Hospitals that do keyhole surgery want robot arms that they can place freely round an ordinary operating table, and clear away afterwards. The product is a multi-arm surgical robot: four separate wheeled carts, each with one arm. Three arms hold wristed instruments and the fourth holds the endoscope. The surgeon works from a console, which is supplied separately.

Each tool must swing about the point where it passes the abdominal wall, without dragging on the wall. The fore-and-aft swing should be as large as the arrangement allows. Nurses set up the carts, cover the arms with sterile drapes and change tools during the operation. Whatever touches the patient is washed and steamed.

If power fails, no arm may drop, and staff must be able to free the patient without power. One stop button must stop all four arms.

The arms work with 8 mm instrument ports and 10 mm endoscope ports. IEC 60601-1 applies. This is a premium product: safety and precision come before cost.

| Target | Value |
|---|---|
| Volume | 20 systems a year |
| Mass of one cart | at most 120 kg |
| Width of a cart when wheeled | at most 850 mm |
| Reach | middle of a 550 mm wide table, cart body outside its edge |
| Height of the incision | 1050 to 1250 mm |
| Sideways swing about the incision | at least ±60° |
| Tool travel in and out | at least 150 mm |
| Depth past the incision | instrument 200 mm, endoscope 150 mm |
| Load | endoscope with camera 1.5 kg; 15 N at an instrument's tip |
| Drift of the swing point | at most 3 mm |
| Push at 1.5 m height, parked, any arm pose | 150 N without tipping |
| Supply | 230 V; 5 minutes without mains |

# The design

## What the incision asks of the arm

The tool has to turn about a point in space where the arm can have no bearing. The load cases are a 1.5 kg endoscope with the arm laid over sideways, and 15 N across an instrument's tip at full depth. Lift and swivel are set before surgery. Only sideways swing (yaw), fore-and-aft swing (pitch), insertion and the tool's own joints move during it.

## Holding a point with nothing there

| Choice | Options | Result |
|---|---|---|
| Swing point | Six powered joints, held by software | Loses: a control fault drags on the wall |
| | Arc rail | Loses: at 0.6 m radius, 60° takes 0.63 m of rail over the patient |
| | **Double parallelogram** | The geometry holds the point |
| Parallel motion | Belts on 50 mm pulleys | Loses: 15 N at the tip, 0.696 m from the slide's pivot, gives 10.4 N m and a 420 N pull |
| | **Rigid bars** | The top bar's lever is still over 63 mm at the worst end of pitch: at most 165 N |
| Swivel | Motor | Loses: it is set once per operation |
| | **Hand, with a power-off brake** | 60 N m, or 92 N at the port |
| Tool motors | In the tool | Lose: they would be steamed |
| | **On the carriage, behind a sterile adapter** | The tool stays passive |

The yaw axis is level and runs through the incision, 650 mm from the column's axis. The lower link is 470 mm long. Two rear bars keep the forearm level, and a top bar keeps the slide at a fixed angle to the link. The shaft runs 64 mm in front of the slide's pivot, so the slide leans asin(64/470) = 7.8° to aim the shaft at the point.

## What each axis needs and gets

Arm masses are estimates: link with rear bars 3.8 kg, forearm 2.1 kg, slide 1.6 kg.

| Axis | Needs | Gets |
|---|---|---|
| Lift | about 28 kg, 275 N | 3 N m on a 4 mm lead: 4.7 kN ideal, 1500 N after screw friction |
| Yaw, at 70° | (3.8×0.26 + 2.1×0.46 + 1.6×0.45 + 1.5×0.55) × 9.81 × sin 70° = 32 N m | 0.42 N m × 120 = 50 ideal, 35 rated |
| Pitch, at 137° | about 25 N m | the same drive |
| Insertion | at most about (1.6 + 1.5) × 9.81 = 30 N | 60 N |
| Roll, wrist bent | 15 N × 22 mm = 0.33 N m | 0.3 × 33/22 = 0.45 ideal, 0.4 rated |
| Wrist | 0.33 N m | 0.34 N m |
| Jaw | 15 N × 13 mm = 0.20 N m | 0.27 N m |

Yaw and pitch share one cartridge design: frameless motor, strain wave gear, crossed roller bearing, brake and double encoder round a cable tube. A planetary gear with 5 arcminutes of backlash would leave 0.3 mm at a tip 230 mm past the port. The brake holds 0.6 × 120 = 72 N m. Steel pins end both travels just outside the controller's limits.

The lift screw's lead angle is about 4°, so it locks itself. The mast runs on a preloaded rail. In a plain guide, 0.1 mm of play over the 102 mm between the blocks would drop the port by 0.6 mm.

## Through an 8 mm shaft

Six tendon runs go down a 7.94 mm tube with a 0.9 mm wall. At the motor's 0.3 N m, a capstan with a pitch radius of 2.35 mm pulls 128 N. The 0.7 mm tungsten rope breaks at 600 N.

As drawn, the port is not fixed to the arm, so the tube hangs free below its guide ring. The moment there is 15 N × 0.467 m = 7.0 N m, or 222 MPa, which is under a third of yield for hard-drawn 301.

The tendons always push the shaft upward. Its bearing is therefore an angular contact one, and the pulley tower stands on its outer ring to close the force loop.

## Keeping a narrow cart upright

On castors alone, the support line passes as little as 109 mm from the column's axis, when the wheels trail inward. Wider lobes would not nest round a table. I add a bar across each lobe that a toe treads down onto two glides. The nearest line is then 219 mm out. One long end carrying a 100 kg cart sees 981 N × 0.149 m = 146 N m, or 216 MPa in S355. Steel plates in the base and two 4.8 kg bars in the column keep the weight low. When the cart is wheeled with its arm out, the weight can lie only about 109 − 59 = 50 mm inside the castors' line, and 863 N × 0.05 / 1.5 = 29 N tips it. So the arm must be folded back over the column for wheeling, and a label must say so. Where it can't be, as without power, the raised stabilisers have to catch the cart: their bars, 16 mm thick and hinged 28 mm up, lie 28 − 8 = 20 mm off the floor; to be tested.

## Making eighty carts a year

That volume pays for no injection moulds on large covers. I use plate, bar, printing and simple forming.

| Pieces | Material | Process and what it asks |
|---|---|---|
| Base plate, ballast | S235 | lasered and drilled; flat outlines |
| Column, mast | 6063-T6 | extruded; screw ports in the corners |
| Link sides, forearm, slide, motor cases | 6061-T6 | milled; bearing seats reached from outside |
| Rear bars, top bar | 7075-T6 | milled and polished; slender but stiff |
| Pins, sleeves | 42CrMo4 | turned |
| Arm covers, motor covers, tool cases | PA12 | printed, 2 to 2.5 mm walls; tool pieces sealed with epoxy |
| Body shell | ABS | sheet, bent, with one rear seam |
| Tool base, guide rings, cap nuts | PPSU | machined; bears steam |
| Pulley tower, capstans | 303 | milled, turned |
| Wrist, jaws, gears | 420 | machined, hardened |

Bought parts include castors, lift screw and rail, gear sets, bearings, brakes, encoders, motors, supply, battery and laparoscope.

## Power, stops and cables

A 48 V bus with CAN climbs through the neck and the hollow yaw drive to a board each for yaw and pitch, then to a tool board in the link. Pitching takes 200 mm of the slide's loom, which a loop under the elbow and two bows in the forearm supply. The stop buttons of all carts share one loop through the console, and opening it closes the brakes. No current crosses the sterile adapter.

Without power, a key opens the jaws, the tool unlatches and draws out, and the port's grip must open by hand. A knob frees the swivel, a toe flips the stabilisers up, and pedals free the castors.

## Building and servicing it

The order is base and lift, head plate, swivel, body, then arm. The swivel and both drive cartridges are built and tested on the bench, and located by dowels. Instruments are strung in the open before their case goes on. The chassis drops out below the body, the tool board lies behind a cover with one screw, and the elbow caps prise off.

## Check against the brief

| Target | Verdict |
|---|---|
| 20 systems a year | Processes suit it; not costed |
| Mass 120 kg | Budget 88 kg a cart; ballast may bring it to 100. To be weighed |
| Width 850 mm | Met as drawn: about 760 mm, stabilisers raised. Open for the longer ones |
| Reach | Met: body front 546 mm from the port, 271 mm outside the table's edge; the low base reaches 12 mm under it |
| Height 1050 to 1250 mm | Met: 1014 to 1314 mm |
| Sideways ±60° | Met: ±70° |
| Travel 150 mm | Met: 200 mm |
| Depth 200 and 150 mm | Met: 230 and 171 mm |
| Load | Within ratings by the sums above, but yaw and wrist only just and on estimates, so these two stay open; to be tested |
| Drift 3 mm | Estimated 2.3 mm with no load at the tip (bars 1.3, shoulder plate 0.5, bearing play 0.5); to be tested. **Missed** with 15 N across an instrument's tip at full depth: the shaft bends 15 × 0.237² × 1.164 / (6 × 24 N m²) = about 7 mm at the port, and its tilt in the guide ring adds about 3 mm, unless the wall holds it. The arm must grip the port, so that its cannula guides the shaft at the wall; the grip has to be stiff, insulate the steel port from the earthed arm, and open by hand |
| Push 150 N | **Missed** with the arm stretched out and laid over toward the rear: the weight then lies about 160 mm inside the line, so 863 N × 0.16 / 1.5 = 92 N at 88 kg. 150 N needs 150 × 1.5 / 863 = 0.26 m, so longer stabilisers, the rear two also set further out, must put every line at least 0.35 m from the column's axis: 0.26 + 0.06 m, and a tenth in hand for the estimated masses. Three such carts no longer fit on one side of the table with columns 500 mm apart, as drawn, so they must stand two a side; strength, raised width and the arms' room there have to be worked out |
| 5 minutes without mains | 55 Wh at 400 W is 8 minutes; to be tested |
| No arm drops without power | The lift screw locks itself, and brakes close on swivel, yaw, pitch and insertion; to be tested |
| One stop for all arms | By the shared loop, with all carts linked through the console; to be tested |
| 8 and 10 mm ports | Met: shafts of 7.94 and 9.96 mm |
| IEC 60601-1 | To be tested. Unless marked against pushing, a cart must stand a quarter of its weight at 1.5 m, 216 N: it needs that mark, or stabilisers longer still |
| Washing and steaming | Motors stay off the steamed parts. Cleaning the shaft through its flush port, and the life of sealed PA12 in steam, are to be tested; if it fails, PPSU must replace it |
| Drapes and tool changes | Tools latch by hand. Adapter and guide ring hold the drape, which isn't drawn; its way round the port's grip has to be worked out |
| Freeing the patient without power | By hand, as above, but open until the port's grip is drawn |

One weak spot I can't accept: the shaft below its guide bends 1.4 mm per newton at full depth, so 15 N moves the tip over 20 mm. The surgeon has to correct by eye, but can't catch a tip that slips and springs into tissue. With the port gripped, the shaft still bends 15 × 0.23² × 0.467 / (3 × 24 N m²) = 5 mm, and the grip's own give comes on top.

Weak spots that stay open:
- Pitch spans only 61°. Further back, the link's fin meets the shoulder; further forward, the bars' hinge meets the elbow. The fin is a printed cover, so the largest possible swing isn't shown: it has to be redrawn closer over bars and board, and the new rear limit worked out.
- Yaw and wrist have under a tenth in hand at rated torque. Before release the arm must be weighed, and the friction in the wrist's drive measured: it may take 28%, and a quarter is assumed. If either is over, yaw needs a stronger motor or a stop nearer 60°, where it takes 30 N m, and the wrist a stronger motor.
- The wrist's idlers are small for the rope, so the permitted number of uses must come from a life test. If it is too low, the rope must be thinner or the idlers larger.

Next, as the model below has none of this yet, and all three hold up release:
1. Redraw the stabilisers, and place the carts two a side.
2. Redraw the trocar arm with its grip.
3. Redraw the fin, and set the rear limit of pitch anew.

design.py (build123d, millimetres) builds the pieces and their assembly, and ends with product, the parts list, where each made piece names the folder of its shop programs. Its other words: bodies: what moves as one, the first standing still; joins: how the copies of a body hold; joints: a tree, each at 0 in the pose drawn; stops: copies that meet at the end of a range; loops: pins that close a linkage; couples: gears, screws, belts and cables; cables: drawn only; order: each copy with the way it comes from, and how far; show: about six seconds of the product at work; yearly: how many are made in a year; spec: the ratings, loads, sizes and flows of such a product; drives: what moves each axis; tools: tool points with their payload. Part 1 of 6:

FILE: design.py
"""Surgical robot of four carts. Each cart lifts and swivels one remote-centre arm, a double parallelogram of bars."""
import functools
import math
from collections import defaultdict, namedtuple
from contextlib import contextmanager

from build123d import *


UP, DOWN, FRONT, REAR, LEFT, RIGHT = (0, 0, 1), (0, 0, -1), (1, 0, 0), (-1, 0, 0), (0, 1, 0), (0, -1, 0)


def circle_of(count, d, start=0):
    return [(d / 2 * math.cos(a), d / 2 * math.sin(a)) for a in (math.radians(start + 360 * k / count) for k in range(count))]


def corners_of(a, b):
    return [(a, b), (-a, b), (-a, -b), (a, -b)]


def spots(pattern, x=None, y=None, z=None):
    """A flat pattern laid on the plane at that x, y or z."""
    return [(x, a, b) if x is not None else (a, y, b) if y is not None else (a, b, z) for a, b in pattern]


# Where each cart stands and how it is set: heading, height of its cap, joint angles, and the carriage's distance from the pivot
Pose = namedtuple("Pose", "x y heading height swivel yaw pitch carriage tool")
CARTS = [
    Pose(-713, -310, -2, 974, 19, 18, 129, 466, "instrument"),
    Pose(509, 519, -89, 936, -46, -15, 124, 470, "instrument"),
    Pose(730, 70, -153, 934, -23, -12, 124, 473, "instrument"),
    Pose(611, -466, 184, 1005, -33, -20, 135, 460, "endoscope"),
]

# The carts stand close: before an arm is swivelled right round, its lift rises and its neighbours are laid aside
MAKE_ROOM = {2: {"lift 2": 290, "yaw 3": -56, "swivel 4": 50}, 3: {"lift 3": 290, "insertion 3": 90, "swivel 2": -70, "yaw 2": 83, "swivel 4": 30, "yaw 4": -48}, 4: {"lift 4": 220, "swivel 2": -80, "swivel 3": 20, "yaw 3": 80}}
WHEELED_FROM = {2: REAR, 3: REAR, 4: (-1, 1, 0)}  # each cart comes up to those that stand

# Ranges
LIFT_LOW, LIFT_STROKE = 930, 300
SWIVEL_RANGE, YAW_RANGE, WRIST_RANGE, JAW_RANGE, ROLL_RANGE = 150, 70, 80, 90, 360
PITCH_RANGE = (76, 137)  # forward, the bars' hinge nears the elbow drum; back, the fin nears the yaw drive
YAW_STOP, PITCH_STOPS = YAW_RANGE + 2, (PITCH_RANGE[0] - 1, PITCH_RANGE[1] + 1)  # metal end stops, just beyond the controller's limits
CARRIAGE_LOW, INSERTION = 372, 200

# Threads: pitch, clearance hole, socket head, key, spanner. Screws and nuts of lift, swivel and arm are set with thread locker; those that bear on acetal are only snugged.
PITCH = {2: 0.4, 2.5: 0.45, 3: 0.5, 4: 0.7, 5: 0.8, 6: 1, 8: 1.25, 10: 1.5, 12: 1.75}
CLEAR = {2.2: 3, 2.9: 3.3, 3: 3.4, 4: 4.5, 5: 5.5, 6: 6.6, 8: 9, 10: 11}
HEAD = {3: 5.5, 4: 7, 5: 8.5, 6: 10, 8: 13, 10: 16}
KEY = {3: 2.5, 4: 3, 5: 4, 6: 5, 8: 6, 10: 8}
SPANNER = {4: 7, 8: 13, 10: 16, 16: 24}
BEARINGS = {"684": (4, 9, 4), "688": (8, 16, 5), "698": (8, 19, 6), "6800": (10, 19, 5), "6801": (12, 21, 5), "6802": (15, 24, 5), "6803": (17, 26, 5), "6001": (12, 28, 8), "6202": (15, 35, 11)}
WALL = 2.5  # printed covers
TIGHT, SNUG = 0.01, 0.007  # a bearing's ring in an N7 bore or on a k5 shaft, and on a k5 shaft under 10
SLIP, PILOT = 0.02, 0.04  # a pin in its bore, and a spigot in its recess
EDGE_BREAK = 0.3  # the mill takes this off the open edges of the links, bars and slide, which are too long to tumble
SLOT_PLAY = 0.5  # each way along the slot of a pin that only clocks

# Base: three lobes, each with a castor under it
LOBES = [(333, 0, 0), (-166, 222, 132), (-166, -222, -132)]
LOBE_HALF, LOBE_CORNER = 54, 50
COVER_Z, COVER_TOP, COVER_EDGE, COVER_WALL, DRAFT = 40, 116, 12, 3.2, 3
LOBE_PLACES = [Pos(x, y) * Rot(0, 0, a) for x, y, a in LOBES]
CASTOR_AT, CASTOR_HEIGHT, CASTOR_WHEEL, CASTOR_TRAIL, CASTOR_TURNS = (-28, 0), 80, 60, 15, (90, 0, -90)
PEDAL_REACH, PEDAL_HALF, PEDAL_Z, PEDAL_TURNS = 106, 12, 24, (135, -135, 135)  # each castor's lock; its tread looks out under the side of the lobe
PLATE, PLATE_INSET, BALLAST_REACH, WEIGHT, WEIGHT_INSET = 19.05, 7.5, 210, 12.7, 13
PLATE_TOP = CASTOR_HEIGHT + PLATE
BALLAST_BOLTS = [(170, 0), (-75, 135), (-75, -135)]
COVER_SCREWS = [(247, 0), (-109, 159), (-109, -159)]
BASE_CORD = (62, 0)
BALLAST_BAR, BALLAST_BAR_Y, BALLAST_BAR_BOLTS = (101.6, 19.05, 315), (63, -63), (30, -30)  # two stand in the column, beside the mast

# Stabilisers: a bar across the tip of each lobe, hinged in a fork. Its ends look out under the cover, for the toe. Sizes are from its pin
STABILISER_AT, STABILISER_TURNS = 35, [(0, 180, 0), (0, 180, 0), (0, 180, 0), (0, 0, 0)]  # out from the lobe's centre; a bar fits either way round, and each side of a cart has a long end
STABILISER_PLATE, STABILISER_EYE, STABILISER_BAR, STABILISER_ENDS, STABILISER_PIN = 15.88, 26, (9, 25), (-50, 170), (8, 45)
STABILISER_ROOF, STABILISER_ROUND, STABILISER_BOLTS, FRICTION_WASHER = 12.5, 8, [(0, 16), (0, -16)], (8.4, 15, 1.2)
GLIDE, GLIDE_STUD, GLIDE_INSET = (16, 3), (6, 10), 8
GLIDE_R, GLIDE_SPOTS = (GLIDE[0] ** 2 / 4 + GLIDE[1] ** 2) / (2 * GLIDE[1]), [(0, STABILISER_ENDS[0] + GLIDE_INSET), (0, STABILISER_ENDS[1] - GLIDE_INSET)]
STABILISER_DOWN = 45 - math.degrees(math.asin(math.sqrt(2) * STABILISER_BAR[0] / STABILISER_PLATE))  # past centre: the bar meets the fork's inner corner
STABILISER_UP = 2 * math.degrees(math.atan2(STABILISER_BAR[0], STABILISER_PLATE / 2))  # it meets the fork's outer face
STABILISER_Z = GLIDE_R + (STABILISER_BAR[1] + GLIDE[1] - GLIDE_R) * math.cos(math.radians(STABILISER_DOWN))

# Column and lift
COLUMN, COLUMN_R, COLUMN_WALL, COLUMN_PORTS = (170, 160), 25, 4, corners_of(71, 66)
MAST, MAST_R, MAST_LENGTH, MAST_PORTS = 100, 8, 505, corners_of(41, 41)
COLLAR, COLLAR_GAP, FOOT = 19, 1, 25
LIFT_RAIL, LIFT_RAIL_Z, LIFT_RAIL_PITCH, LIFT_RAIL_SINK, RAIL_WALL = (15.5, 20), (2, 482), 60, 8.5, 8  # EGR20 rail on the mast's front
LIFT_BLOCK, LIFT_BLOCK_Z, LIFT_BLOCK_BOLTS = (28, 42, 69), (604, 706), corners_of(16, 16)  # two preloaded EGH20CA blocks in the column
LIFT_BLOCK_X, LIFT_RAIL_BOLTS = MAST / 2 + LIFT_BLOCK[0], [(0, z) for z in range(LIFT_RAIL_Z[0] + LIFT_RAIL_PITCH // 2, LIFT_RAIL_Z[1], LIFT_RAIL_PITCH)]
STOOL_TOP, STOOL_WEB, STOOL_FLANGE = 92, 62, 10
BEARING_COVER, BEARING_COVER_BOLTS, LOCK_NUT, HOME_GAP = 3.04, circle_of(3, 63), (25, 5), 0.5
STOOL_BOLTS, LIFT_MOTOR_BOLTS, LIFT_NUT_BOLTS = circle_of(3, 90, 60), circle_of(4, 46, 45), circle_of(4, 44, 45)
LIFT_LEAD, LIFT_NUT, LIFT_SENSOR, MAST_CORD = 4, 44, (-34, 0), (34, 0)
STOOL = [(29.5, 0, 0.5), (52, 0, 0.5), (52, STOOL_FLANGE, 0.5), (36, STOOL_FLANGE), (36, STOOL_TOP, 1), (17.5 - TIGHT / 2, STOOL_TOP, 0.5), (17.5 - TIGHT / 2, STOOL_TOP - 11),
         (14, STOOL_TOP - 11), (14, STOOL_WEB, 0.5), (29.5, STOOL_WEB)]

# Head and body, measured down from the top of the cap
DECK_Z, DECK, DECK_REAR = -152, 12, -90  # the head plate
COLUMN_LENGTH = LIFT_LOW + DECK_Z - DECK - COLLAR - PLATE_TOP
CAP_FRONT, CAP_REAR, CAP_HALF, CAP_R, CAP_SEAM, CAP_SIDE_END = 81, -121, 90, 18, -62, -104
CAP_LINE, CAP_DRAFT, CAP_TAB = [(CAP_FRONT + 5, -17), (CAP_REAR, 10, 70)], 1, 3
SHELL_FRONT, SHELL_REAR, SHELL_HALF, SHELL_R, SHELL_WALL = 102, -180, 110, 40, 3
TRIM_D, TRIM_INSET, TRIM_RISE, TRIM_JOINT, TRIM_HEEL = 20, 8, 5, -55, -272
TRIM_LINE = [(SHELL_FRONT - TRIM_INSET, -105), (-124, -52), (-131, -296), (SHELL_REAR + TRIM_INSET, -321)]
TRIM_SLOPE = math.degrees(math.atan2(TRIM_LINE[1][1] - TRIM_LINE[0][1], TRIM_LINE[0][0] - TRIM_LINE[1][0]))
FRONT_TRIM_PLACE = Location((TRIM_LINE[0][0], 0, TRIM_LINE[0][1]), (0, TRIM_SLOPE, 0))
HEM_LINE = [(SHELL_REAR - 8, -400), (-135, -472, 200), (-10, -552, 200), (SHELL_FRONT + 8, -574)]
PANEL_LINE = [(CAP_REAR, CAP_SEAM - 0.5), (CAP_REAR - 2, -284, 40), (-154, -314, 14), (-154, -336)]
TRAY_REAR, TRAY_HALF, TRAY_R, TRAY_Z = -166, 88, 18, (-505, -400)
TRAY_HOOD, TRAY_EAVE, TRAY_ROOF_Z, TRAY_TAB = (-151, 86.5, -326, 8), 2.5, (-423, -421, -406), 15  # rear, half width, top and corner radius; it ends inside the rear panel
SEAM_GAP, SEAM_HALF, SEAM_Z, HANDLE_HOLE = 0.4, 30, (-409, -349), 22
HANDLE_D, HANDLE_WALL, HANDLE_R, HANDLE_X, HANDLE_Z = 15.875, 1.5, 32, -78, DECK_Z + 12
HANDLE_START, HANDLE_RUNS, HANDLE_BENDS, HANDLE_BOLTS = 52, (88, 26, 28, 106), (115, -25, 90), (62, 78)
GRIP_D, GRIP_LENGTH, BLOCK, BLOCK_SLIT, BOSS_LENGTH = 26, 102, 24, 2, 32
CHASSIS, CHASSIS_HALF, CHASSIS_FLANGE, CHASSIS_BOTTOM, CHASSIS_R = 4.76, 88, 35, -492, 7.5
CHASSIS_BACK = DECK_REAR - CHASSIS
CHASSIS_BOLTS = [(y, DECK_Z - DECK / 2) for y in (24, -24)]
PANEL_UPPER, PANEL_LOWER = [(y, DECK_Z - DECK / 2) for y in (48, -48)], [(72, -296), (-72, -296)]
TRAY_BOLTS = [(72, -480), (-72, -480)]
EARTH_STUD, EARTH_WASHER, EARTH_LUG, LUG_REACH = (46, -485), 0.5, 0.8, 12
SUPPLY, SUPPLY_Z, SUPPLY_BOLTS = (43, 130, 86), -364, [(55, 32), (-55, -32)]
BATTERY, BATTERY_Z, BATTERY_EAR, BATTERY_BOLTS = (32, 130, 66), -444, 3, [(72, -18), (-72, 18)]
INLET, ON_BUTTON, SOCKET = ((-146, y) for y in (46, 2, -22))  # under the overhang
PANEL_TOP = (CAP_REAR, PANEL_LINE[0][1] + 10)  # where the line of its face begins
PANEL_LEAN = math.degrees(math.atan2(PANEL_TOP[0] - PANEL_LINE[1][0], PANEL_TOP[1] - PANEL_LINE[1][1]))
PANEL_FACE = Location((PANEL_TOP[0], 0, PANEL_TOP[1]), (0, PANEL_LEAN, 0))
STOP_BUTTON, RELEASE_KNOB = (0, -32), (-46, -32)  # on the rear panel above the grips, 845 to 1145 from the floor
INLET_CUT, BUTTON_CUT, BUTTON_DEPTH, BUSH_CUT = (27.5, 31), 12.2, 20, 16.4  # IEC 60320 C14 with fuse drawer; 12 mm push buttons
BOARD = 1.6
CART_BOARD, CART_BOARD_Z, CART_BOARD_HOLES = (128, 110), -237, corners_of(59, 50)
JOINT_BOARD, JOINT_BOARD_HOLES = (60, 42), [(-5, -16.5), (18, 16.5)]
TOOL_BOARD, TOOL_BOARD_HOLES = (100, 42), [(-30, -16.5), (30, 16.5)]
LAMP_BOARD, LAMP_PITCH, LAMP_WIRE, SPACER, STANDOFF = (40, 12), 12, -7, 4, 8
CART_SOCKETS = {"battery": (48, "bottom"), "supply": (32, "bottom"), "link": (12, "bottom"),
                "stop": (-45, "top"), "lift": (-24, "top"), "arm": (0, "top"), "home": (18, "top"), "swivel": (35, "top")}
JOINT_SOCKETS = {"in": (-20, "top"), "out": (-20, "bottom"), "motor": (0, "end"), "sensor": (10, "bottom"), "lamp": (8, "top")}
TOOL_SOCKETS = {"in": (-34, "top"), "sensor": (-14, "bottom"), "motors": (14, "bottom")}
PEG, PEG_INSET = 3, 4.84  # of the Micro-Fit sockets
CART_PEGS = [*(CART_SOCKETS[name] for name in ("stop", "arm", "swivel")), *((CART_SOCKETS["lift"][0] + x, "top") for x in (-2.35, 2.35))]
JOINT_PEGS, TOOL_PEGS = [JOINT_SOCKETS[name] for name in ("in", "out", "motor")], [TOOL_SOCKETS["in"]]
CART_BOARD_PLACE = Plane((DECK_REAR - STANDOFF, 0, CART_BOARD_Z), RIGHT, REAR).location

# Swivel but for the neck. It is built on the bench and lifts off the head plate as one; heights are from that plate
SWIVEL_CASE, SWIVEL_RING, SWIVEL_WEB, SWIVEL_SENSOR, SWIVEL_SENSOR_Z = 42, 15, (28.5, 36.5), 6, 35.5
SWIVEL_BRAKE_R, SWIVEL_HUB_R, SWIVEL_SENSOR_R, SWIVEL_CODE_R, NECK_END_R, SWIVEL_GAP = 46, 24, 35, 26, 22, 0.2
SWIVEL_OUTER, SWIVEL_INNER, SWIVEL_DOWELS = circle_of(8, 105, 22.5), circle_of(8, 65, 22.5), circle_of(2, 109, 90)
SWIVEL_BRAKE_BOLTS, SWIVEL_BRAKE_DOWELS, SWIVEL_BRAKE_SEAT, SWIVEL_SENSOR_BOLTS = circle_of(4, 80), circle_of(1, 80, 135), 6, circle_of(3, 61)
SWIVEL_HUB_BOLTS, SWIVEL_HUB_DOWELS, SWIVEL_HUB_SEAT = circle_of(6, 32), circle_of(2, 32, 30), 11.5
SWIVEL_SLOT, BRAKE_LEAD_Z, SENSOR_LEAD_Z, RELEASE_TURN, RELEASE_REACH, RELEASE_Z = (9, 14), 9, 38.8, 225, 68, (4, 12)  # the brake's lead and its hand release leave by slots
NECK_D, NECK_FLANGE, NECK_BOLTS = 46, 12, circle_of(4, 33, 45)
NECK_Z, NECK_END = DECK_Z + SWIVEL_CASE + SWIVEL_RING, SWIVEL_WEB[0] - SWIVEL_CASE - SWIVEL_RING
STOP_RING, STOP_BASE, STOP_TOP, STOP_ANGLE, STOP_BOLTS = 6.35, 6, 19, 12, SWIVEL_OUTER[3:5]
SHOULDER_HEIGHT, SADDLE, SADDLE_SINK = 84, 7, 1.5
YAW_FOOT, PITCH_FOOT = 37, 47
NECK_TOP = SHOULDER_HEIGHT - YAW_FOOT - SADDLE + SADDLE_SINK - NECK_Z
NECK = [(10, NECK_END, 1), (NECK_END_R, NECK_END, 0.5), (NECK_END_R, -5), (27.5 - PILOT / 2, -5, 0.5), (27.5 - PILOT / 2, 0), (38, 0, 0.5), (38, NECK_FLANGE, 0.5), (NECK_D / 2, NECK_FLANGE),
        (NECK_D / 2, NECK_TOP, 0.5), (10, NECK_TOP, 1)]
SWIVEL_HOUSING = [(SWIVEL_BRAKE_R + PILOT / 2, 0, 0.5), (63, 0, 0.5), (63, SWIVEL_CASE + 4, 0.5), (60 + PILOT / 2, SWIVEL_CASE + 4, 0.5), (60 + PILOT / 2, SWIVEL_CASE), (47.5, SWIVEL_CASE, 0.5),
                  (47.5, SWIVEL_WEB[1]), (SWIVEL_SENSOR_R + PILOT / 2, SWIVEL_WEB[1], 0.3), (SWIVEL_SENSOR_R + PILOT / 2, SWIVEL_SENSOR_Z), (NECK_END_R + 1, SWIVEL_SENSOR_Z),
                  (NECK_END_R + 1, SWIVEL_WEB[0]), (SWIVEL_BRAKE_R + PILOT / 2, SWIVEL_WEB[0])]

# Drive cartridge of yaw and pitch, measured back from its output face
CASE_R, RING_BACK, SPLINE_FRONT, SPLINE_BACK, CASE_FRONT, STATOR_BACK, CASE_BACK = 34, -16.5, -37.5, -44, -40.2, -68, -75
BRAKE_BACK, SENSOR_BACK, CAP_BACK, RATIO = -86, -90, -97, 120
OUTPUT_BOLTS, FLEX_BOLTS, TIE_BOLTS = circle_of(6, 29), circle_of(6, 22, 30), circle_of(6, 54, 30)
BRAKE_BOLTS, CAP_BOLTS, SHELL_BOLTS = circle_of(3, 37, 90), circle_of(3, 57, 90), circle_of(3, 57, 30)[:2]
YAW_FOOT_BOLTS, PITCH_FOOT_BOLTS = [(x, z) for x in (42.5, -42.5) for z in (-47, -68)], [(x, z) for x in (16, -16) for z in (-49, -63)]
YAW_FOOT_DOWELS, PITCH_FOOT_DOWELS, FOOT_DOWEL = [(42.5, -57.5), (-42.5, -57.5)], [(-6, -45), (6, -67)], (4, 12)
YAW_PIN, YAW_PIN_Z, YAW_PIN_SEAT = (8, 20), -22, 10
CABLE_TUBE, STATOR_LEADS, SENSOR_LEADS, LEAD_GROOVE, LEAD_SLOT = (9.525, 0.9), -62, -86, (-26.2, 0), 7
WAVE_BACK, WAVE_FLAT, BRAKE_FLAT, WAVE_SPRING = -34.5, 7.7, 6.9, 0.7
GEAR_CASE = [(23.5, SPLINE_FRONT), (30, SPLINE_FRONT), (30, -40, 0.5), (CASE_R, -40, 0.5), (CASE_R, -13.5, 1), (31 + PILOT / 2, -13.5, 0.5), (31 + PILOT / 2, RING_BACK), (23.5, RING_BACK)]
FLEX_CLAMP = [(4.8, -32), (6 - SLIP / 2, -32, 0.3), (6 - SLIP / 2, -27), (7.25, -27), (7.25, -22), (15, -22, 0.3), (15, -19, 0.3), (6 - SLIP / 2, -19), (6 - SLIP / 2, -13, 0.3), (4.8, -13)]
ROTOR_SHAFT = [(5.5, -89.5), (7.5 + TIGHT / 2, -89.5, 0.4), (7.5 + TIGHT / 2, STATOR_BACK), (8.5 - PILOT / 2, STATOR_BACK, 0.3), (8.5 - PILOT / 2, WAVE_BACK), (12.5, WAVE_BACK, 0.3), (12.5, -27, 0.3),
               (10.5 - TIGHT / 2, -27, 0.3), (10.5 - TIGHT / 2, -32), (9, -32), (9, -33), (5.5, -33)]
REAR_CAP = [(4.5, CAP_BACK - 6, 0.5), (8.5 - SLIP / 2, CAP_BACK - 6, 0.4), (8.5 - SLIP / 2, CAP_BACK - 1), (10, CAP_BACK - 1), (10, CAP_BACK), (CASE_R, CAP_BACK, 0.5), (CASE_R, CASE_BACK, 0.5),
            (22.03, CASE_BACK, 0.5), (22.03, CAP_BACK + 3), (4.5, CAP_BACK + 3)]

# Linkage, in the arm's plane (forward, up) from the point where the yaw axis crosses the swivel axis
PIVOT_REACH = 650  # the remote centre
LINK_FOOT = (256, 29)  # ahead of the link's middle line, so that the shaft passes through the remote centre
LINK, BAR_SHIFT, HORN, SHAFT_OFFSET = 470, (-48, -55), (2, 86), 64
BAR_FOOT = (LINK_FOOT[0] + BAR_SHIFT[0], LINK_FOOT[1] + BAR_SHIFT[1])
NOSE = (PIVOT_REACH - LINK_FOOT[0], -LINK_FOOT[1])
TOP_BAR_END = (NOSE[0] - BAR_SHIFT[0], NOSE[1] - BAR_SHIFT[1])
SLIDE_LEAN = math.degrees(math.asin(SHAFT_OFFSET / LINK))
SLIDE_PIVOT = (-SHAFT_OFFSET, math.sqrt(LINK**2 - SHAFT_OFFSET**2))
SLIDE_HORN = tuple(Vector(*SLIDE_PIVOT) + Vector(*HORN).rotate(Axis.Z, SLIDE_LEAN))[:2]

# Shoulder and tub: rows of x, half width, bottom, top, corner radius
SHOULDER_ROWS = [(-61, 60, -42, 45, 24), (-59.5, 63, -45, 48, 27), (-55, 65, -47, 50, 28), (-30, 67, -48, 52, 30), (0, 68, -49, 53, 30), (36, 68, -49, 53, 30)]
TUB_ROWS = [(37.5, 68, -49, 53, 30), (100, 68, -49, 53, 30), (160, 68, -49, 53, 30), (215, 67.5, -49, 53, 29), (255, 66.5, -44, 52, 28), (285, 64, -32, 48, 26), (303, 59, -17, 40, 22), (311, 53, -7, 33, 17), (314, 48, -2, 29, 14)]
TUB_MOUTH, TUB_SCREWS, LAMP_Z, LAMP_D, LENS = (56, 262, 57.5), [(110, 12), (180, 12)], 13, 7, (44, 15)
TUB_LINER = [(53, 53), (107, 3), (144, 3), (144, 1), (106, 1), (53, 50.3)]
WINDOW, WINDOW_SILL = 1.5, -4
YAW_FACE, YAW_BOARD_X = 70, 5
BEAM_HALF, BEAM_TOP, BEAM_BOSS, BEAM_BOTTOM, BEAM_FLANGE, BEAM_SEAT, PITCH_BOARD_X = 22, -19.5, -12, -45, 12, -28, 118
FINGER_BACK, FINGER_TOP = 44, -35  # the yaw stop
PITCH_PIN, HEEL_REACH, HEEL_R, CRADLE = (10, 40), 41, 8.5, 12  # the pitch stop
HEEL = tuple(Vector(0, -HEEL_REACH).rotate(Axis.Z, 90 - sum(PITCH_STOPS) / 2))[:2]

YAW_BOARD_PLACE, PITCH_BOARD_PLACE = Plane((YAW_BOARD_X, CASE_R + SPACER, 0), FRONT, LEFT).location, Plane((PITCH_BOARD_X, 0, BEAM_TOP + SPACER), REAR, UP).location

# Lower link, upright: x forward, z along it
DRUM_R, LINK_HALF, LINK_INNER, LINK_WING, LINK_EYE, LINK_EDGE = 27, 56, 37, 47, 49, 4
LINK_OUTLINE = [(0, 0, 24), (62, 66, -60), (0, LINK, DRUM_R), (-437, 330, -400), (-4, 78, 60)]
WEB = Location((-24, 0, 0), (0, 3.8, 0))
WEB_THICK, WEB_Z, TOOL_BOARD_Z = 6.35, (60, 290), 170
WEB_BOLTS, FIN_PEG, FIN_BOLT = [(y, z) for y in (42, -42) for z in (80, 270)], (0, 108), (0, 232)
TOOL_BOARD_PLACE = Plane((-WEB_THICK - SPACER, 0, TOOL_BOARD_Z), UP, REAR).location
FIN_HALF, FIN_LINE = 55, [(-30, 304), (-112, 242, 14), (-112, 95), (-50, 66)]  # clears the shoulder's corner with the link on its rear stop
HOOD_R, APRON_TOP, APRON_BOLTS, ELBOW_RECESS = 39.5, 150, [(26, 72), (-26, 72)], 11.5
ELBOW_CAP = (43.6, 1.52)
BAR, BAR_BOSS, BAR_EYE, HORN_EYE = 11.4, 0.8, 11, 8
BAR_OUTER = BEAM_HALF + BAR + 2 * BAR_BOSS
ELBOW_OUTER, PIN_HEAD = LINK_HALF - ELBOW_RECESS, 5
ELBOW_PIN = [(0, -ELBOW_OUTER - PIN_HEAD), (9.5, -ELBOW_OUTER - PIN_HEAD, 1.2), (9.5, -ELBOW_OUTER), (6 - SLIP / 2, -ELBOW_OUTER), (6 - SLIP / 2, 42, 0.4), (5, 42), (5, 54, 1), (0, 54)]
BAR_PIN = [(0, -BAR_OUTER - PIN_HEAD), (7.8, -BAR_OUTER - PIN_HEAD, 1), (7.8, -BAR_OUTER), (5 - SLIP / 2, -BAR_OUTER), (5 - SLIP / 2, 32.5, 0.4), (4, 32.5), (4, 43, 0.9), (0, 43)]
ELBOW_SPACER = [(6.05, 0, 0.3), (8.5, 0), (8.5, 0.5), (DRUM_R, 0.5, 0.8), (DRUM_R, LINK_INNER - BEAM_HALF, 0.8), (6.05, LINK_INNER - BEAM_HALF, 0.3)]

# Forearm, from the elbow, and top bar, from its fork
FOREARM_BOTTOM, FOREARM_TOP, NOSE_R, NOSE_HALF, NOSE_STEP = -53, -19, 13, 12, 325
CHANNEL, FOREARM_CORD = (112, 305), (126, 0)
SHROUD_HALF, SHROUD_ROOF, SHROUD_SCREWS = 25.5, 103, [(92, 11), (315, 11)]
SHROUD_LINE = [(78, -56), (335, -56), (322, 46, 14), (180, 46, 60), (126, -8, 80), (78, -20)]
TOP_BAR_HALF, FORK_HALF, FORK_ARM = 8, 22.5, 10

# Slide, from the remote centre: x forward, z up the shaft
SLIDE_Z, SLIDE_HALF, SLIDE_TIP_HALF, SLIDE_BACK, SLIDE_FRONT, SLIDE_EDGE = (288, 616), 29, 21, -48, -19.5, 3.5
SLIDE_RIM = [(-21, 280), (-21, 302, 20), (-27, 320, 20), (-27, 578, 16), (-42, 600, 16), (-42, 625)]
LUG_INNER, LUG_PLAIN, LUG_TAPPED, LUG_R, PIVOT_CAP_OUTER = 12.5, 17.5, 22.5, 15, 26
PIVOT_RELIEF = 1  # in the tapped lug, for the end of the pivot screw's shoulder
SLIDE_FLOOR, MOTOR_FLOOR, RAIL_Y, RAIL_Z, RAIL_HEIGHT = -43, -45.5, 10, (352, 592), 13  # MGN12 rail
RAIL_BOLTS = [(RAIL_Y, RAIL_Z[0] + 7.5 + 25 * k) for k in (0, 2, 6, 9)]
BLOCK_BOLTS = [(RAIL_Y + y, z) for y, z in corners_of(10, 7.5)]
SCREW_AXIS, SCREW_LEAD, NUT_Z, NUT_LENGTH, BRACKET = (-34, -15.5), 4, (-40, -28), 16, 8
BRACKET_Z, LOWER_STOP = CARRIAGE_LOW + INSERTION + NUT_Z[1], CARRIAGE_LOW + NUT_Z[0] - NUT_LENGTH
BRACKET_BOLTS = [(SCREW_AXIS[1] + y, BRACKET_Z + BRACKET / 2) for y in (8, -8)]
SLIDE_COVER_SCREWS, SLIDE_CORD, ARM_BOLTS = [(16, 604), (13, 330)], (3, 603), [(-41, 7), (-41, -7)]
JUNCTION, GROMMET, CARRIAGE = (18, 13, 14), 11, 7
KEY_PAD, KEY_PAD_Z, KEY_PAD_LEAD, LEAD_BUSH = (1, 54, 66), 377, (25, 404), (1.2, 3.2, 4)  # on the slide's back
FIN_Z, DOCK_Z, DOCK_X, DOCK_HALF, DOCK_BOLTS = (-50, -14), (-50, -3), (-18.7, -12.35), 21, [(0, -41), (0, -21)]
CORD_SOCKET, DECK_BOLTS = (6, 18, 8), [(sum(DOCK_X) / 2, y) for y in (15, -15)]
ARM, ARM_HALF, ARM_R, ARM_BEND, ARM_KNEE, ARM_RUN, ARM_EYE, RING_SEAT = 4.76, 8, 5, 75, -34, 29.5, 12, 15
RING_Z = SLIDE_Z[0] - ARM - (2 * ARM_R + ARM) * (1 - math.cos(math.radians(ARM_BEND))) - ARM_RUN * math.sin(math.radians(ARM_BEND))
TROCAR_TOP, TROCAR_END, TROCAR_SEAL = 92, -45, (84, 85.5)

# Tools. Four motors stay on the carriage, under the drape; a sterile adapter lies on them, and on that the tool, which is washed and steamed.
DRIVE_ROWS = [(-54, -11, 14, 17, 9.5), (-49, -12, 18.5, 20.5, 10), (-32, -12, 26, 27, 11), (-7, -12, 30, 31, 11), (44, -12, 30, 34, 9)]  # z, rear, front, half width, corner radius
SCOPE_NOSE_ROWS, SCOPE_ROWS = [(-91, 0, 9.5), (-85, 1, 10.5), (-73, 4, 15.5), (-57, 9.5, 20), (-39, 12.5, 21.5)], [(-39, 12.5, 22), (57, 13.5, 25.5)]  # z, centre, radius
TOOL_WALL, NOSE_FLOOR, SCOPE_BACK = 2, 3, 14
MOTOR_DECK, PACK_TOP, PLATE_Z, SEAT_Z, BASE_TOP, GEAR_Z, GUIDE_DECK_Z, POST_TOP, GUIDE_DECK_TOP = 3.04, 13.6, 17.6, 18.8, 22.6, 22.9, 27.2, 28.7, 32.2
MODULE, WHEEL_TEETH, PINION_TEETH, BACKLASH, FACE_WIDTH = 0.5, 33, 22, 0.05, 4
GEAR_CENTRES, MOTOR_ANGLES = MODULE * (WHEEL_TEETH + PINION_TEETH) / 2, (-31, 31, 93, -93)  # roll, wrist and the two jaws
MOTOR_LENGTH, TOOL_SHAFT, TOOL_FLAT, TOOL_SHAFT_END = 44, 3, 1, MOTOR_DECK + 7
PACK_SCREWS, PACK_PEGS, PEG_SIZE, POST, INDEX_SENSOR, INDEX_Z = [(24, 13), (24, -13)], [(12, 16.5), (12, -16.5)], (4, 5), 7, (3, 10.5), 2
TAG_AT, TAG, TAG_READER = (19, 19.5), (6, 2.5), (8, 9)
COUPLING, COUPLING_FLANGE, TONGUE, TONGUE_HEIGHT = 9, 10.4, (0.1, 2.3), 1.4  # the tongue lies off centre, so it drops into its slot at one angle only
TONGUE_LEAD = 0.3  # on tongue and slot: they find each other from 0.6 apart
DOG_Z, DOG_SPRING = (6.9, 10.7, 11.8), (0.45, 6.6, 4, 11)  # foot, flange and head; wire, diameter, coils and free length
SPRING_Z, DISC_Z = MOTOR_DECK + 0.5, (16.5, 17.3)
DISC_FLOAT = TONGUE_HEIGHT + 0.5  # a disc gives way by one tongue and a dog by two, each with 0.5 to spare, so the tool latches at any angle
CAP_NUT, CAP_THREAD, CAP_PITCH, DRILL_POINT = (19, 8), 4, 1, math.tan(math.radians(20))
LATCH_HALF, LATCH, LATCH_BITE, LATCH_Z = 7, 1.2, 0.9, (22, 25.6, 37.6)  # sill and head of the latch's window, and its root
SHAFT, SHAFT_REACH, SHAFT_TOP, SCOPE_D, SCOPE_REACH, CAMERA_D = (7.938, 0.9), 577, 26.1, 9.96, 540, 13
HUB_R, HUB_Z, WHEEL_SCREW_Z, MAGNET, MAGNET_AT, MAGNET_PROUD = 7.5, 19.1, 21, (1.5, 4), (-6.2, 0), 1
CAPSTAN_R, TENDON_COLLAR, COLLAR_SCREW, COLLAR_Z, KEY_SLOT = 2, (9, 3.4), (2.5, 2.5), (32.4, 38.4), (1.2, 1.5)
FLUSH_PORT, FLUSH_SOCKET, FLUSH_Z = (19, -12), (7, 10), 40.2
TOWER_Z, TOWER_LEGS, TOWER_LEG, LEG_SINK, TOWER_CHEEK, TOWER_BORE = (42, 46.5), [(8.5, 17), (8.5, -17)], 6, 1, (7.6, 4), 6.4
RUN_R, PULLEY_WIDTH, PULLEY_GROOVE, PULLEY_Y, PULLEY_SLOT, PULLEY_PIN, PULLEY_PIN_END = 2.35, 1.2, 0.9, 0.625, 2.6, (2, 5), 2.1  # the runs go down the shaft RUN_R from its axis
SLOT_MOUTH = (6.2, 2.1)  # where a pulley slot starts to widen toward its capstan, and to what half width
RUNNER, RUNNER_Z, RUNNER_TRAVEL, THIN_NUT = 3, 35.8, 1.1, 2  # on the roll pinion's M4 thread: it meets a nut at 377 degrees of roll each way
WRIST_PIN, JAW_PIN = (2, 7.7), (2, 6)  # the wrist pins end inside the clevis' round
WRIST_LINK, JAW_LENGTH, WRIST_PULLEY, JAW_PULLEY, TENDON, TENDON_HOLE, TENDON_GROOVE, GROOVE_DEPTH = 9, 13, 3.25, 2.5, 0.7, 0.75, 0.75, 0.55
TENDON_ROPE = f"tungsten wire rope {TENDON}, 19 x 37 wires of 0.02, least breaking load 600 N"
WRIST_HALF, WRIST_WEB, WRIST_EARS, WRIST_ANCHOR, GROOVE_END, GROOVE_CUTTER, FORK_HALF_GAP = 2.2, 0.7, -6.8, -2.6, -30, 6, 2.95
IDLER_R, IDLER_WIDTH, IDLER_Y, IDLER_RISE, CLEVIS_SHOULDER, CLEVIS_BORE, TOOTH_PITCH, TOOTH_DEPTH = 1.9, 1.05, (1.275, 2.375), 5.2, 10, 5.2, 1.2, 0.19

DRUM_Z = (COLLAR_Z[0] + TENDON_COLLAR[1] + COLLAR_Z[1]) / 2
PULLEY_AT, PULLEY_Z = RUN_R + IDLER_R + TENDON / 2, DRUM_Z - IDLER_R - TENDON / 2
PULLEY_PAIRS = list(zip(MOTOR_ANGLES[1:], (-1, 1, -1)))  # each pair faces its capstan; the side from which its pin goes in

Kit = namedtuple("Kit", "nose top middle bore sleeve ring motors latch posts index")  # bore of adapter and trocar, outside of the adapter's sleeve, bore of the guide ring; y of the latch
INSTRUMENT = Kit(DRIVE_ROWS[0][0], DRIVE_ROWS[-1][0], 9, 8.6, 12, 8.1, [tuple(Vector(GEAR_CENTRES, 0).rotate(Axis.Z, a))[:2] for a in MOTOR_ANGLES], 29.5, [(-4.3, 23), (-4.3, -23), (22.5, 0)], (-9.2, 0))
ENDOSCOPE = Kit(SCOPE_NOSE_ROWS[0][0], SCOPE_ROWS[-1][0], 13, 10.6, 14, 10.1, [(GEAR_CENTRES, 0)], 20.5, [(4.5, 13), (4.5, -13), (24.5, 0)], (5, 8.8))
RUNNER_FORK = Vector(*TOWER_LEGS[1]) - Vector(*INSTRUMENT.motors[0])
STOP_NUT_Z = (RUNNER_Z - RUNNER_TRAVEL - THIN_NUT, RUNNER_Z + RUNNER + RUNNER_TRAVEL)

DOG = [(0, DOG_Z[0]), (2.7, DOG_Z[0], 0.3), (2.7, DOG_Z[1]), (COUPLING_FLANGE / 2, DOG_Z[1]), (COUPLING_FLANGE / 2, DOG_Z[2]), (COUPLING / 2, DOG_Z[2]), (COUPLING / 2, PACK_TOP), (0, PACK_TOP)]
DISC = [(0, PACK_TOP - TONGUE_HEIGHT), (COUPLING / 2, PACK_TOP - TONGUE_HEIGHT), (COUPLING / 2, DISC_Z[0]), (COUPLING_FLANGE / 2, DISC_Z[0]), (COUPLING_FLANGE / 2, DISC_Z[1]),
        (COUPLING / 2, DISC_Z[1]), (COUPLING / 2, SEAT_Z), (0, SEAT_Z)]
INPUT, JOURNAL = [(0, SEAT_Z - TONGUE_HEIGHT), (COUPLING / 2 - 0.03, SEAT_Z - TONGUE_HEIGHT), (COUPLING / 2 - 0.03, GEAR_Z)], [(2.7, GUIDE_DECK_Z), (CAPSTAN_R + SNUG / 2, GUIDE_DECK_Z)]
PINION_R, WHEEL_R, GEAR_TOP, PINION_TOP = MODULE * (PINION_TEETH / 2 + 1), MODULE * (WHEEL_TEETH / 2 + 1), GEAR_Z + FACE_WIDTH, STOP_NUT_Z[1] + THIN_NUT + 1
PINION = [*INPUT, (PINION_R, GEAR_Z), (PINION_R, GEAR_TOP), (2.7, GEAR_TOP), *JOURNAL, (CAPSTAN_R + SNUG / 2, GUIDE_DECK_TOP - 1), (2, GUIDE_DECK_TOP - 0.5), (2, PINION_TOP, 0.4), (0, PINION_TOP)]
CAPSTAN = [*INPUT, (2.7, GEAR_Z), *JOURNAL, (CAPSTAN_R + SNUG / 2, TOWER_Z[1], 0.3), (0, TOWER_Z[1])]
COLLAR_SECTION = [(CAPSTAN_R + 0.015, 0), (TENDON_COLLAR[0] / 2, 0), (TENDON_COLLAR[0] / 2, TENDON_COLLAR[1]), (CAPSTAN_R + 0.015, TENDON_COLLAR[1])]
WHEEL_RIM = [(HUB_R, HUB_Z, 0.2), (HUB_R, GEAR_Z), (WHEEL_R, GEAR_Z), (WHEEL_R, GEAR_TOP)]

ROLL_WHEEL = [(4, HUB_Z, 0.2), *WHEEL_RIM, (5.2, GEAR_TOP), (5.2, GUIDE_DECK_Z), (4 + SNUG / 2, GUIDE_DECK_Z), (4 + SNUG / 2, GUIDE_DECK_Z + 5, 0.3), (3, GUIDE_DECK_Z + 5), (3, SHAFT_TOP), (4, SHAFT_TOP)]
SCOPE_WHEEL = [(5, HUB_Z, 0.2), *WHEEL_RIM, (7, GEAR_TOP), (7, GUIDE_DECK_Z - 0.1), (5, GUIDE_DECK_Z - 0.1, 0.3)]
CLEVIS = [(0, -3.4), (3.95, -3.4, 0.8), (3.95, CLEVIS_SHOULDER), (3.04, CLEVIS_SHOULDER), (3.04, CLEVIS_SHOULDER + 5, 0.2), (CLEVIS_BORE / 2, CLEVIS_SHOULDER + 5), (CLEVIS_BORE / 2, IDLER_RISE), (0, IDLER_RISE)]
IDLER, TENDON_PULLEY = ([(1.015, -width / 2), *((r, hand * w / 2) for hand, run in ((-1, 1), (1, -1)) for r, w in [(IDLER_R + GROOVE_DEPTH, width), (IDLER_R + GROOVE_DEPTH, groove), (IDLER_R, groove)][::run]), (1.015, width / 2)]
                        for width, groove in ((IDLER_WIDTH, TENDON_GROOVE), (PULLEY_WIDTH, PULLEY_GROOVE)))


# Bought units. Tapped holes: points, way, size, depth, through
CASTOR_STEM, HOME_TAIL, SWIVEL_SINK, TIE_SEAT, SHOULDER_THREAD = 17, FOOT + 7, 5.4, -5.5, 9.5
FOOT_Z = DECK_Z - DECK - MAST_LENGTH - FOOT
HOME_REACH = round(LIFT_LOW + FOOT_Z - PLATE_TOP - STOOL_TOP - BEARING_COVER - HOME_GAP, 1)
LIFT_STOP = LIFT_LOW + LIFT_STROKE + FOOT_Z + LIFT_NUT - 10 - PLATE_TOP - STOOL_TOP
LIFT_MOTOR_TAPS = [(spots(LIFT_MOTOR_BOLTS, z=0), DOWN, 4, 12, False)]
LIFT_NUT_TAPS = [(spots(LIFT_NUT_BOLTS, z=0), DOWN, 5, 10, True)]
LIFT_BLOCK_TAPS = [(spots(LIFT_BLOCK_BOLTS, x=LIFT_BLOCK_X), REAR, 5, 7, False)]
SWIVEL_TAPS = [(spots(SWIVEL_INNER, z=SWIVEL_RING), DOWN, 5, SWIVEL_RING, True)]
SUPPLY_TAPS = [(spots(SUPPLY_BOLTS, x=0), REAR, 4, 7, False)]
OUTPUT_TAPS = [(spots(OUTPUT_BOLTS, z=0), DOWN, 4, 10.5, False), (spots(FLEX_BOLTS, z=RING_BACK), UP, 4, 8, False)]
BLOCK_TAPS = [(spots(BLOCK_BOLTS, x=SLIDE_FLOOR + RAIL_HEIGHT), REAR, 3, 3.5, False)]


def spigot(kit, face):
    """The threaded end, M12x1 or M14x1, that a cap nut closes up to that face. Its cone seals on the cone in the nut."""
    r, floor = kit.sleeve / 2, face - CAP_THREAD - 2 * CAP_PITCH
    cone = lambda at: (at, floor - DRILL_POINT * (r - CAP_PITCH / 2 - at))
    return [cone(kit.bore / 2), cone(r - 0.7), (r - 0.7, face - CAP_THREAD), (r, face - CAP_THREAD + 0.7)]


def guide_ring_section(kit):
    """A plain bearing for the shaft, under a funnel 20 across."""
    end, pilot = spigot(kit, 0), (RING_SEAT - PILOT) / 2
    return [(kit.ring / 2, end[0][1]), *end, (kit.sleeve / 2, 2), (pilot, 2.6), (pilot, ARM), (ARM_EYE - 1, ARM), (ARM_EYE - 1, ARM + 7, 0.3), (10, ARM + 7), (kit.ring / 2, ARM)]


def cap_nut_section(kit):
    r, length = CAP_NUT[0] / 2, CAP_NUT[1]
    return [(kit.bore / 2, -length), (r, -length, 1), (r, 0), (kit.bore / 2, 0)]


# ---------------------------------------------------------------- drawing aids

def facing(point, way):
    """A place whose z points against the way in which a drill or screw goes."""
    return Plane(point, z_dir=-Vector(way)).location


def side(y):
    """Sketches here have x forward and z up, and extrude to the right."""
    return Plane.XZ.offset(-y)


def wrapped(wheels):
    """The outline of a band laid anticlockwise round wheels (x, y, r). It passes a wheel with a negative r on the hollow side."""
    runs, edges = [], []
    for (ax, ay, ar), (bx, by, br) in zip(wheels, [*wheels[1:], wheels[0]]):
        a = math.atan2(by - ay, bx - ax) - math.asin((br - ar) / math.hypot(bx - ax, by - ay))
        out = Vector(math.sin(a), -math.cos(a))
        runs.append((Vector(ax, ay) + out * ar, Vector(bx, by) + out * br, Vector(math.cos(a), math.sin(a))))
    for (start, end, way), after in zip(runs, [*runs[1:], runs[0]]):
        edges.append(Edge.make_line(start, end))
        if (after[0] - end).length > 1e-6:
            edges.append(Edge.make_tangent_arc(end, way, after[0]))
    return Face(Wire(edges))


def rounded(corners):
    """A polygon of corners (x, y) or (x, y, radius). A corner (x, y, radius, "eye") is a circle about that point."""
    if sum(a[0] * b[1] - b[0] * a[1] for a, b in zip(corners, [*corners[1:], corners[0]])) < 0:
        corners = corners[::-1]
    wheels = []
    for before, here, after in zip([corners[-1], *corners], corners, [*corners[1:], corners[0]]):
        at, r = Vector(*here[:2]), here[2] if len(here) > 2 else 0
        if len(here) == 4 or not r:
            wheels.append((at.X, at.Y, r))
            continue
        a, b = (Vector(*before[:2]) - at).normalized(), (Vector(*after[:2]) - at).normalized()
        centre = at + (a + b).normalized() * (r / math.sin(math.acos(a.dot(b)) / 2))
        wheels.append((centre.X, centre.Y, math.copysign(r, b.cross(a).Z)))
    return wrapped(wheels)


def inset(face, amount):
    return Face(face.outer_wire().offset_2d(-amount)) if amount else face


def chamfered(section):
    """The points of a turned section; a third number breaks that corner."""
    points = []
    for before, here, after in zip([section[-1], *section], section, [*section[1:], section[0]]):
        at = Vector(*here[:2])
        points += [tuple(at + (Vector(*p[:2]) - at).normalized() * here[2])[:2] for p in (before, after)] if len(here) > 2 else [here]
    return points


def half_section(section):
    return Face(Wire.make_polygon([(r, 0, z) for r, z in chamfered(section)]))


def ring(bore, outside, z0, z1):
    return half_section([(bore / 2, z0), (outside / 2, z0), (outside / 2, z1), (bore / 2, z1)])


def slab(face, low, high, mode=Mode.ADD):
    """Extrudes a side view from y = low to y = high."""
    extrude(side(low) * face, amount=high - low, dir=LEFT, mode=mode)


def prism(face, low, high, mode=Mode.ADD):
    """Extrudes a plan from z = low to z = high."""
    extrude(Plane.XY.offset(low) * face, amount=high - low, dir=UP, mode=mode)


def endwise(face, low, high, mode=Mode.ADD):
    """Extrudes an end view (y, z) from x = low to x = high."""
    extrude(Plane.YZ.offset(low) * face, amount=high - low, dir=FRONT, mode=mode)


def oblong(a0, a1, b0, b1, r=0):
    return rounded([(a0, b0, r), (a1, b0, r), (a1, b1, r), (a0, b1, r)])


def disc(a, b, r):
    return Face(Wire.make_circle(r, Plane((a, b, 0))))


def clocking_slot(pin, centre, width):
    """It points at what centres the piece, so that the pin in it only keeps the piece from turning."""
    way = (Vector(pin) - Vector(centre)).normalized() * SLOT_PLAY
    return wrapped([(pin[0] + hand * way.X, pin[1] + hand * way.Y, width / 2) for hand in (1, -1)])


def hexagon(across):
    return rounded(circle_of(6, across / math.cos(math.radians(30))))


def wedge(reach, half):
    """A triangle about x whose flanks aim at the origin."""
    return rounded([(0, 0), *(tuple(Vector(reach, 0).rotate(Axis.Z, a))[:2] for a in (-half, half))])


def block(x0, x1, y0, y1, z0, z1, mode=Mode.ADD):
    prism(oblong(x0, x1, y0, y1), z0, z1, mode)


Bore = namedtuple("Bore", "kind at way d depth through pitch head sink")
BORES = []  # the holes of the piece last drawn, for its drawing's hole table


def bore(kind, points, way, section, d, depth, through, pitch=None, head=None, sink=0):
    BORES.extend(Bore(kind, tuple(p), way, d, depth, through, pitch, head, sink) for p in points)
    cutter = Solid.revolve(half_section([(0, 0), *section, (0, section[-1][1] - (0 if through or kind == "seat" else 0.182 * 2 * section[-1][0]))]), 360, Axis.Z)
    with Locations(*[facing(p, way) for p in points]):
        add(cutter, mode=Mode.SUBTRACT)


def drill(points, way, d, depth, through=True):
    bore("drill", points, way, [(d / 2, 0), (d / 2, -depth)], d, depth, through)


def clear(points, way, size, depth, sink=0):
    """Clearance holes, counterbored by sink for a socket head."""
    d, head = CLEAR[size], HEAD.get(size, 2 * size) + 1
    bore("drill", points, way, [(head / 2, 0), (head / 2, -sink), (d / 2, -sink), (d / 2, -depth)][2 * (not sink):], d, depth, True, head=head if sink else None, sink=sink)


def countersink(points, way, size, depth):
    d, head = CLEAR[size], 2.24 * size
    bore("countersink", points, way, [(head / 2, 0), (d / 2, (d - head) / 2), (d / 2, -depth)], d, depth, True, head=head)


def tap(points, way, size, depth, through=False, pitch=None):
    pitch = pitch or PITCH[size]
    core = round(size - pitch, 1)
    bore("tap", points, way, [(size / 2, 0), (size / 2, -depth), *([] if through else [(core / 2, -depth), (core / 2, -depth - 2 * pitch)])], size, depth, through, pitch)


def seat(points, way, d, depth, through=False, lead=0.4):
    """A reamed or bored seat with its lead-in."""
    bore("seat", points, way, [(d / 2 + lead, 0), (d / 2, -lead), (d / 2, -depth)][not lead:], d, depth, through, sink=lead)


def evened(rows, count=18):
    """Rows at even steps, on curves that pass through the given ones and never overshoot them."""
    steps = [math.hypot(b[0] - a[0], max(abs(v - u) for u, v in zip(a[1:], b[1:]))) for a, b in zip(rows, rows[1:])]
    rates = [[(v - u) / h for u, v in zip(a, b)] for a, b, h in zip(rows, rows[1:], steps)]
    slopes = [rates[0], *([2 * p * q / (p + q) if p * q > 0 else 0 for p, q in zip(a, b)] for a, b in zip(rates, rates[1:])), rates[-1]]
    for i in range(count):
        s, k = i * sum(steps) / (count - 1), 0
        while k < len(steps) - 1 and s > steps[k]:
            s, k = s - steps[k], k + 1
        t, h = s / steps[k], steps[k]
        yield [(1 + 2 * t) * (1 - t) ** 2 * a + t * (1 - t) ** 2 * h * p + t * t * (3 - 2 * t) * b + t * t * (t - 1) * h * q for a, b, p, q in zip(rows[k], rows[k + 1], slopes[k], slopes[k + 1])]


def pod(rows, wall=0):
    """A smooth body along x through rounded sections."""
    return Solid.make_loft([(Plane.YZ.offset(x) * oblong(wall - half, half - wall, low + wall, high - wall, r - wall)).outer_wire() for x, half, low, high, r in evened(rows, 28)])


def toothed(teeth):
    """An involute spur gear of 20 degrees, with a tooth on x."""
    r, involute = MODULE * teeth / 2, lambda a: math.tan(a) - a
    base, edges = r * math.cos(math.radians(20)), []
    half = lambda at: (math.pi * MODULE / 2 - BACKLASH) / (2 * r) + involute(math.radians(20)) - involute(math.acos(min(base / at, 1)))
    polar = lambda at, a: Vector(at * math.cos(a), at * math.sin(a))
    radii = (r - 1.25 * MODULE, r, r + MODULE)
    for k in range(teeth):
        a, step = 2 * math.pi * k / teeth, 2 * math.pi / teeth
        rise, fall = [polar(at, a - half(at)) for at in radii], [polar(at, a + half(at)) for at in radii[::-1]]
        edges += [Edge.make_three_point_arc(*rise), Edge.make_line(rise[2], fall[0]), Edge.make_three_point_arc(*fall), Edge.make_line(fall[2], polar(radii[0], a + step - half(radii[0])))]
    return Face(Wire(edges))


def turned(section):
    with BuildPart() as part:
        revolve(half_section(section), Axis.Z)
    return part.part


def other_hand(piece):
    with BuildPart() as part:
        add(piece)
        mirror(about=Plane.XZ, mode=Mode.REPLACE)
    return part.part


# ---------------------------------------------------------------- base and lift

def star(less=0):
    """The plan of the base: lobes with round corners, joined by hollow arcs."""
    ends = [[Vector(x, y) + Vector(*p).rotate(Axis.Z, a) for p in ((0, -LOBE_HALF), (LOBE_HALF, -LOBE_HALF), (LOBE_HALF, LOBE_HALF), (0, LOBE_HALF))] for x, y, a in LOBES]
    edges = []
    for here, after in zip(ends, [*ends[1:], ends[0]]):
        edges += [*(Edge.make_line(a, b) for a, b in zip(here, here[1:])), Edge.make_tangent_arc(here[3], here[3] - here[2], after[0])]
    plan = Face(Wire(edges))
    tips = [v for v in plan.vertices() if any((Vector(v) - p).length < 0.01 for lobe in ends for p in lobe[1:3])]
    return inset(plan.fillet_2d(LOBE_CORNER, tips), less)


def on_lobes(pattern):
    """A flat pattern repeated on each lobe, with its x outward."""
    return [tuple((place * Pos(x, y)).position)[:2] for place in LOBE_PLACES for x, y in pattern]


def base_dome(less=0):
    with BuildPart() as part:
        extrude(Plane.XY.offset(COVER_Z) * star(less), amount=COVER_TOP - COVER_Z - less, taper=DRAFT)
        fillet(part.edges().group_by(Axis.Z)[-1], COVER_EDGE - less)
    return part.part


def column_plan(less=0):
    return oblong(less - COLUMN[0] / 2, COLUMN[0] / 2 - less, less - COLUMN[1] / 2, COLUMN[1] / 2 - less, COLUMN_R - less)


def make_base_cover():
    with BuildPart() as part:
        add(base_dome())
        add(base_dome(COVER_WALL), mode=Mode.SUBTRACT)
        prism(column_plan(-1), COVER_Z, COVER_TOP, Mode.SUBTRACT)
    return part.part


def make_cover_block():
    height = COVER_TOP - COVER_WALL - PLATE_TOP
    with BuildPart() as part:
        revolve(half_section([(0, 0), (8, 0), (14, height - 2), (14, height), (0, height)]), Axis.Z)
        drill([(0, 0, 0)], UP, 3.3, height - 2, through=False)
    return part.part


def make_base_plate():
    with BuildPart() as part:
        prism(star(PLATE_INSET), 0, PLATE)
        prism(disc(0, 0, 29.5), 0, PLATE, Mode.SUBTRACT)
        prism(disc(*BASE_CORD, 10), 0, PLATE, Mode.SUBTRACT)
        tap(spots(on_lobes([CASTOR_AT]), z=PLATE), DOWN, 12, PLATE, through=True)
        countersink(spots(on_lobes([(STABILISER_AT + x, y) for x, y in STABILISER_BOLTS]), z=PLATE), DOWN, 6, PLATE)
        countersink([(x, y, 0) for x in BALLAST_BAR_BOLTS for y in BALLAST_BAR_Y], UP, 8, PLATE)
        clear(spots(BALLAST_BOLTS, z=PLATE), DOWN, 10, PLATE)
        clear(spots(STOOL_BOLTS, z=PLATE), DOWN, 6, PLATE)
        clear(spots(COLUMN_PORTS, z=PLATE), DOWN, 8, PLATE)
        clear(spots(COVER_SCREWS, z=PLATE), DOWN, 4, PLATE)
    return part.part


def make_ballast():
    with BuildPart() as part:
        prism(star(PLATE_INSET), 0, PLATE)
        prism(disc(25, 0, BALLAST_REACH), 0, PLATE, Mode.INTERSECT)
        for x, y in COVER_SCREWS:
            prism(disc(x, y, 22), 0, PLATE, Mode.SUBTRACT)
        prism(wrapped([(0, 0, 31), (*BASE_CORD, 14)]), 0, PLATE, Mode.SUBTRACT)
        for x, y in STOOL_BOLTS:
            prism(wrapped([(0, 0, 14), (x, y, 10)]), 0, PLATE, Mode.SUBTRACT)
        for x, y in COLUMN_PORTS:
            prism(disc(x, y, 10), 0, PLATE, Mode.SUBTRACT)
        clear(spots(BALLAST_BOLTS, z=PLATE), DOWN, 10, PLATE)
    return part.part


def make_base_weight():
    with BuildPart() as part:
        prism(star(WEIGHT_INSET), 0, WEIGHT)
        prism(column_plan(-1), 0, WEIGHT, Mode.SUBTRACT)
        for x, y in COVER_SCREWS:
            prism(disc(x, y, 16), 0, WEIGHT, Mode.SUBTRACT)
        tap(spots(BALLAST_BOLTS, z=WEIGHT), DOWN, 10, WEIGHT, through=True)
    return part.part


def make_ballast_bar():
    wide, thick, length = BALLAST_BAR
    with BuildPart() as part:
        block(-wide / 2, wide / 2, -thick / 2, thick / 2, 0, length)
        tap([(x, 0, 0) for x in BALLAST_BAR_BOLTS], UP, 8, 20)
    return part.part


def make_stabiliser():
    """A toe treads it down past centre onto its two glides, and hooks it up for wheeling. The cart's weight keeps it down, and two wave washers keep it up."""
    (near, far), (short, long), half, eye = STABILISER_BAR, STABILISER_ENDS, STABILISER_PLATE / 2, STABILISER_EYE / 2
    with BuildPart() as part:
        endwise(rounded([(short, -far, 2), (long, -far, 2), (long, -near, 5), (eye, -near), (eye, half, 2), (-eye, half, 2), (-eye, -near), (short, -near, 5)]), -half, half)
        seat([(0, eye, 0)], RIGHT, STABILISER_PIN[0] + 0.03, STABILISER_EYE, through=True)
        tap(spots(GLIDE_SPOTS, z=-far), UP, GLIDE_STUD[0], far - near, through=True)
    return part.part


def stabiliser_fork_blank():
    length, half, gap, top = STABILISER_PIN[1], STABILISER_PLATE / 2, STABILISER_EYE / 2 + FRICTION_WASHER[2], CASTOR_HEIGHT - STABILISER_Z
    cheek = lambda hand: [(hand * gap, STABILISER_ROOF, 1), (hand * gap, -half), (hand * length / 2, -half), (hand * length / 2, top, 1)][::hand]
    with BuildPart() as part:
        endwise(rounded([*cheek(-1), *cheek(1)]), -half, half)
    return part.part


def make_stabiliser_fork():
    """The bar swings round the outer corners of its cheeks, and stops on the inner ones."""
    (d, length), top = STABILISER_PIN, CASTOR_HEIGHT - STABILISER_Z
    with BuildPart() as part:
        add(stabiliser_fork_blank())
        fillet(part.edges().filter_by(Axis.Y).group_by(Axis.Z)[0].group_by(Axis.X)[-1], STABILISER_ROUND)
        seat([(0, length / 2, 0)], RIGHT, d - SLIP, length, through=True)
        tap(spots(STABILISER_BOLTS, z=top), DOWN, 6, 19)
    return part.part


def hollow(plan, wall, front, ports, boss):
    """The room in an extruded tube whose corners hold screw ports, and whose front wall is thicker."""
    room = inset(plan, wall).cut(oblong(front, 200, -200, 200), *[disc(x, y, boss) for x, y in ports]).faces().sort_by(SortBy.AREA)[-1]
    sharp = [v for v in room.vertices() if any(abs(math.hypot(v.X - x, v.Y - y) - boss) < 0.01 for x, y in ports)]
    return room.fillet_2d(3.5, sharp)


def column_room():
    return hollow(column_plan(), COLUMN_WALL, LIFT_BLOCK_X, COLUMN_PORTS, 8.5)


def mast_plan(more=0):
    return oblong(-MAST / 2 - more, MAST / 2 + more, -MAST / 2 - more, MAST / 2 + more, MAST_R + more)
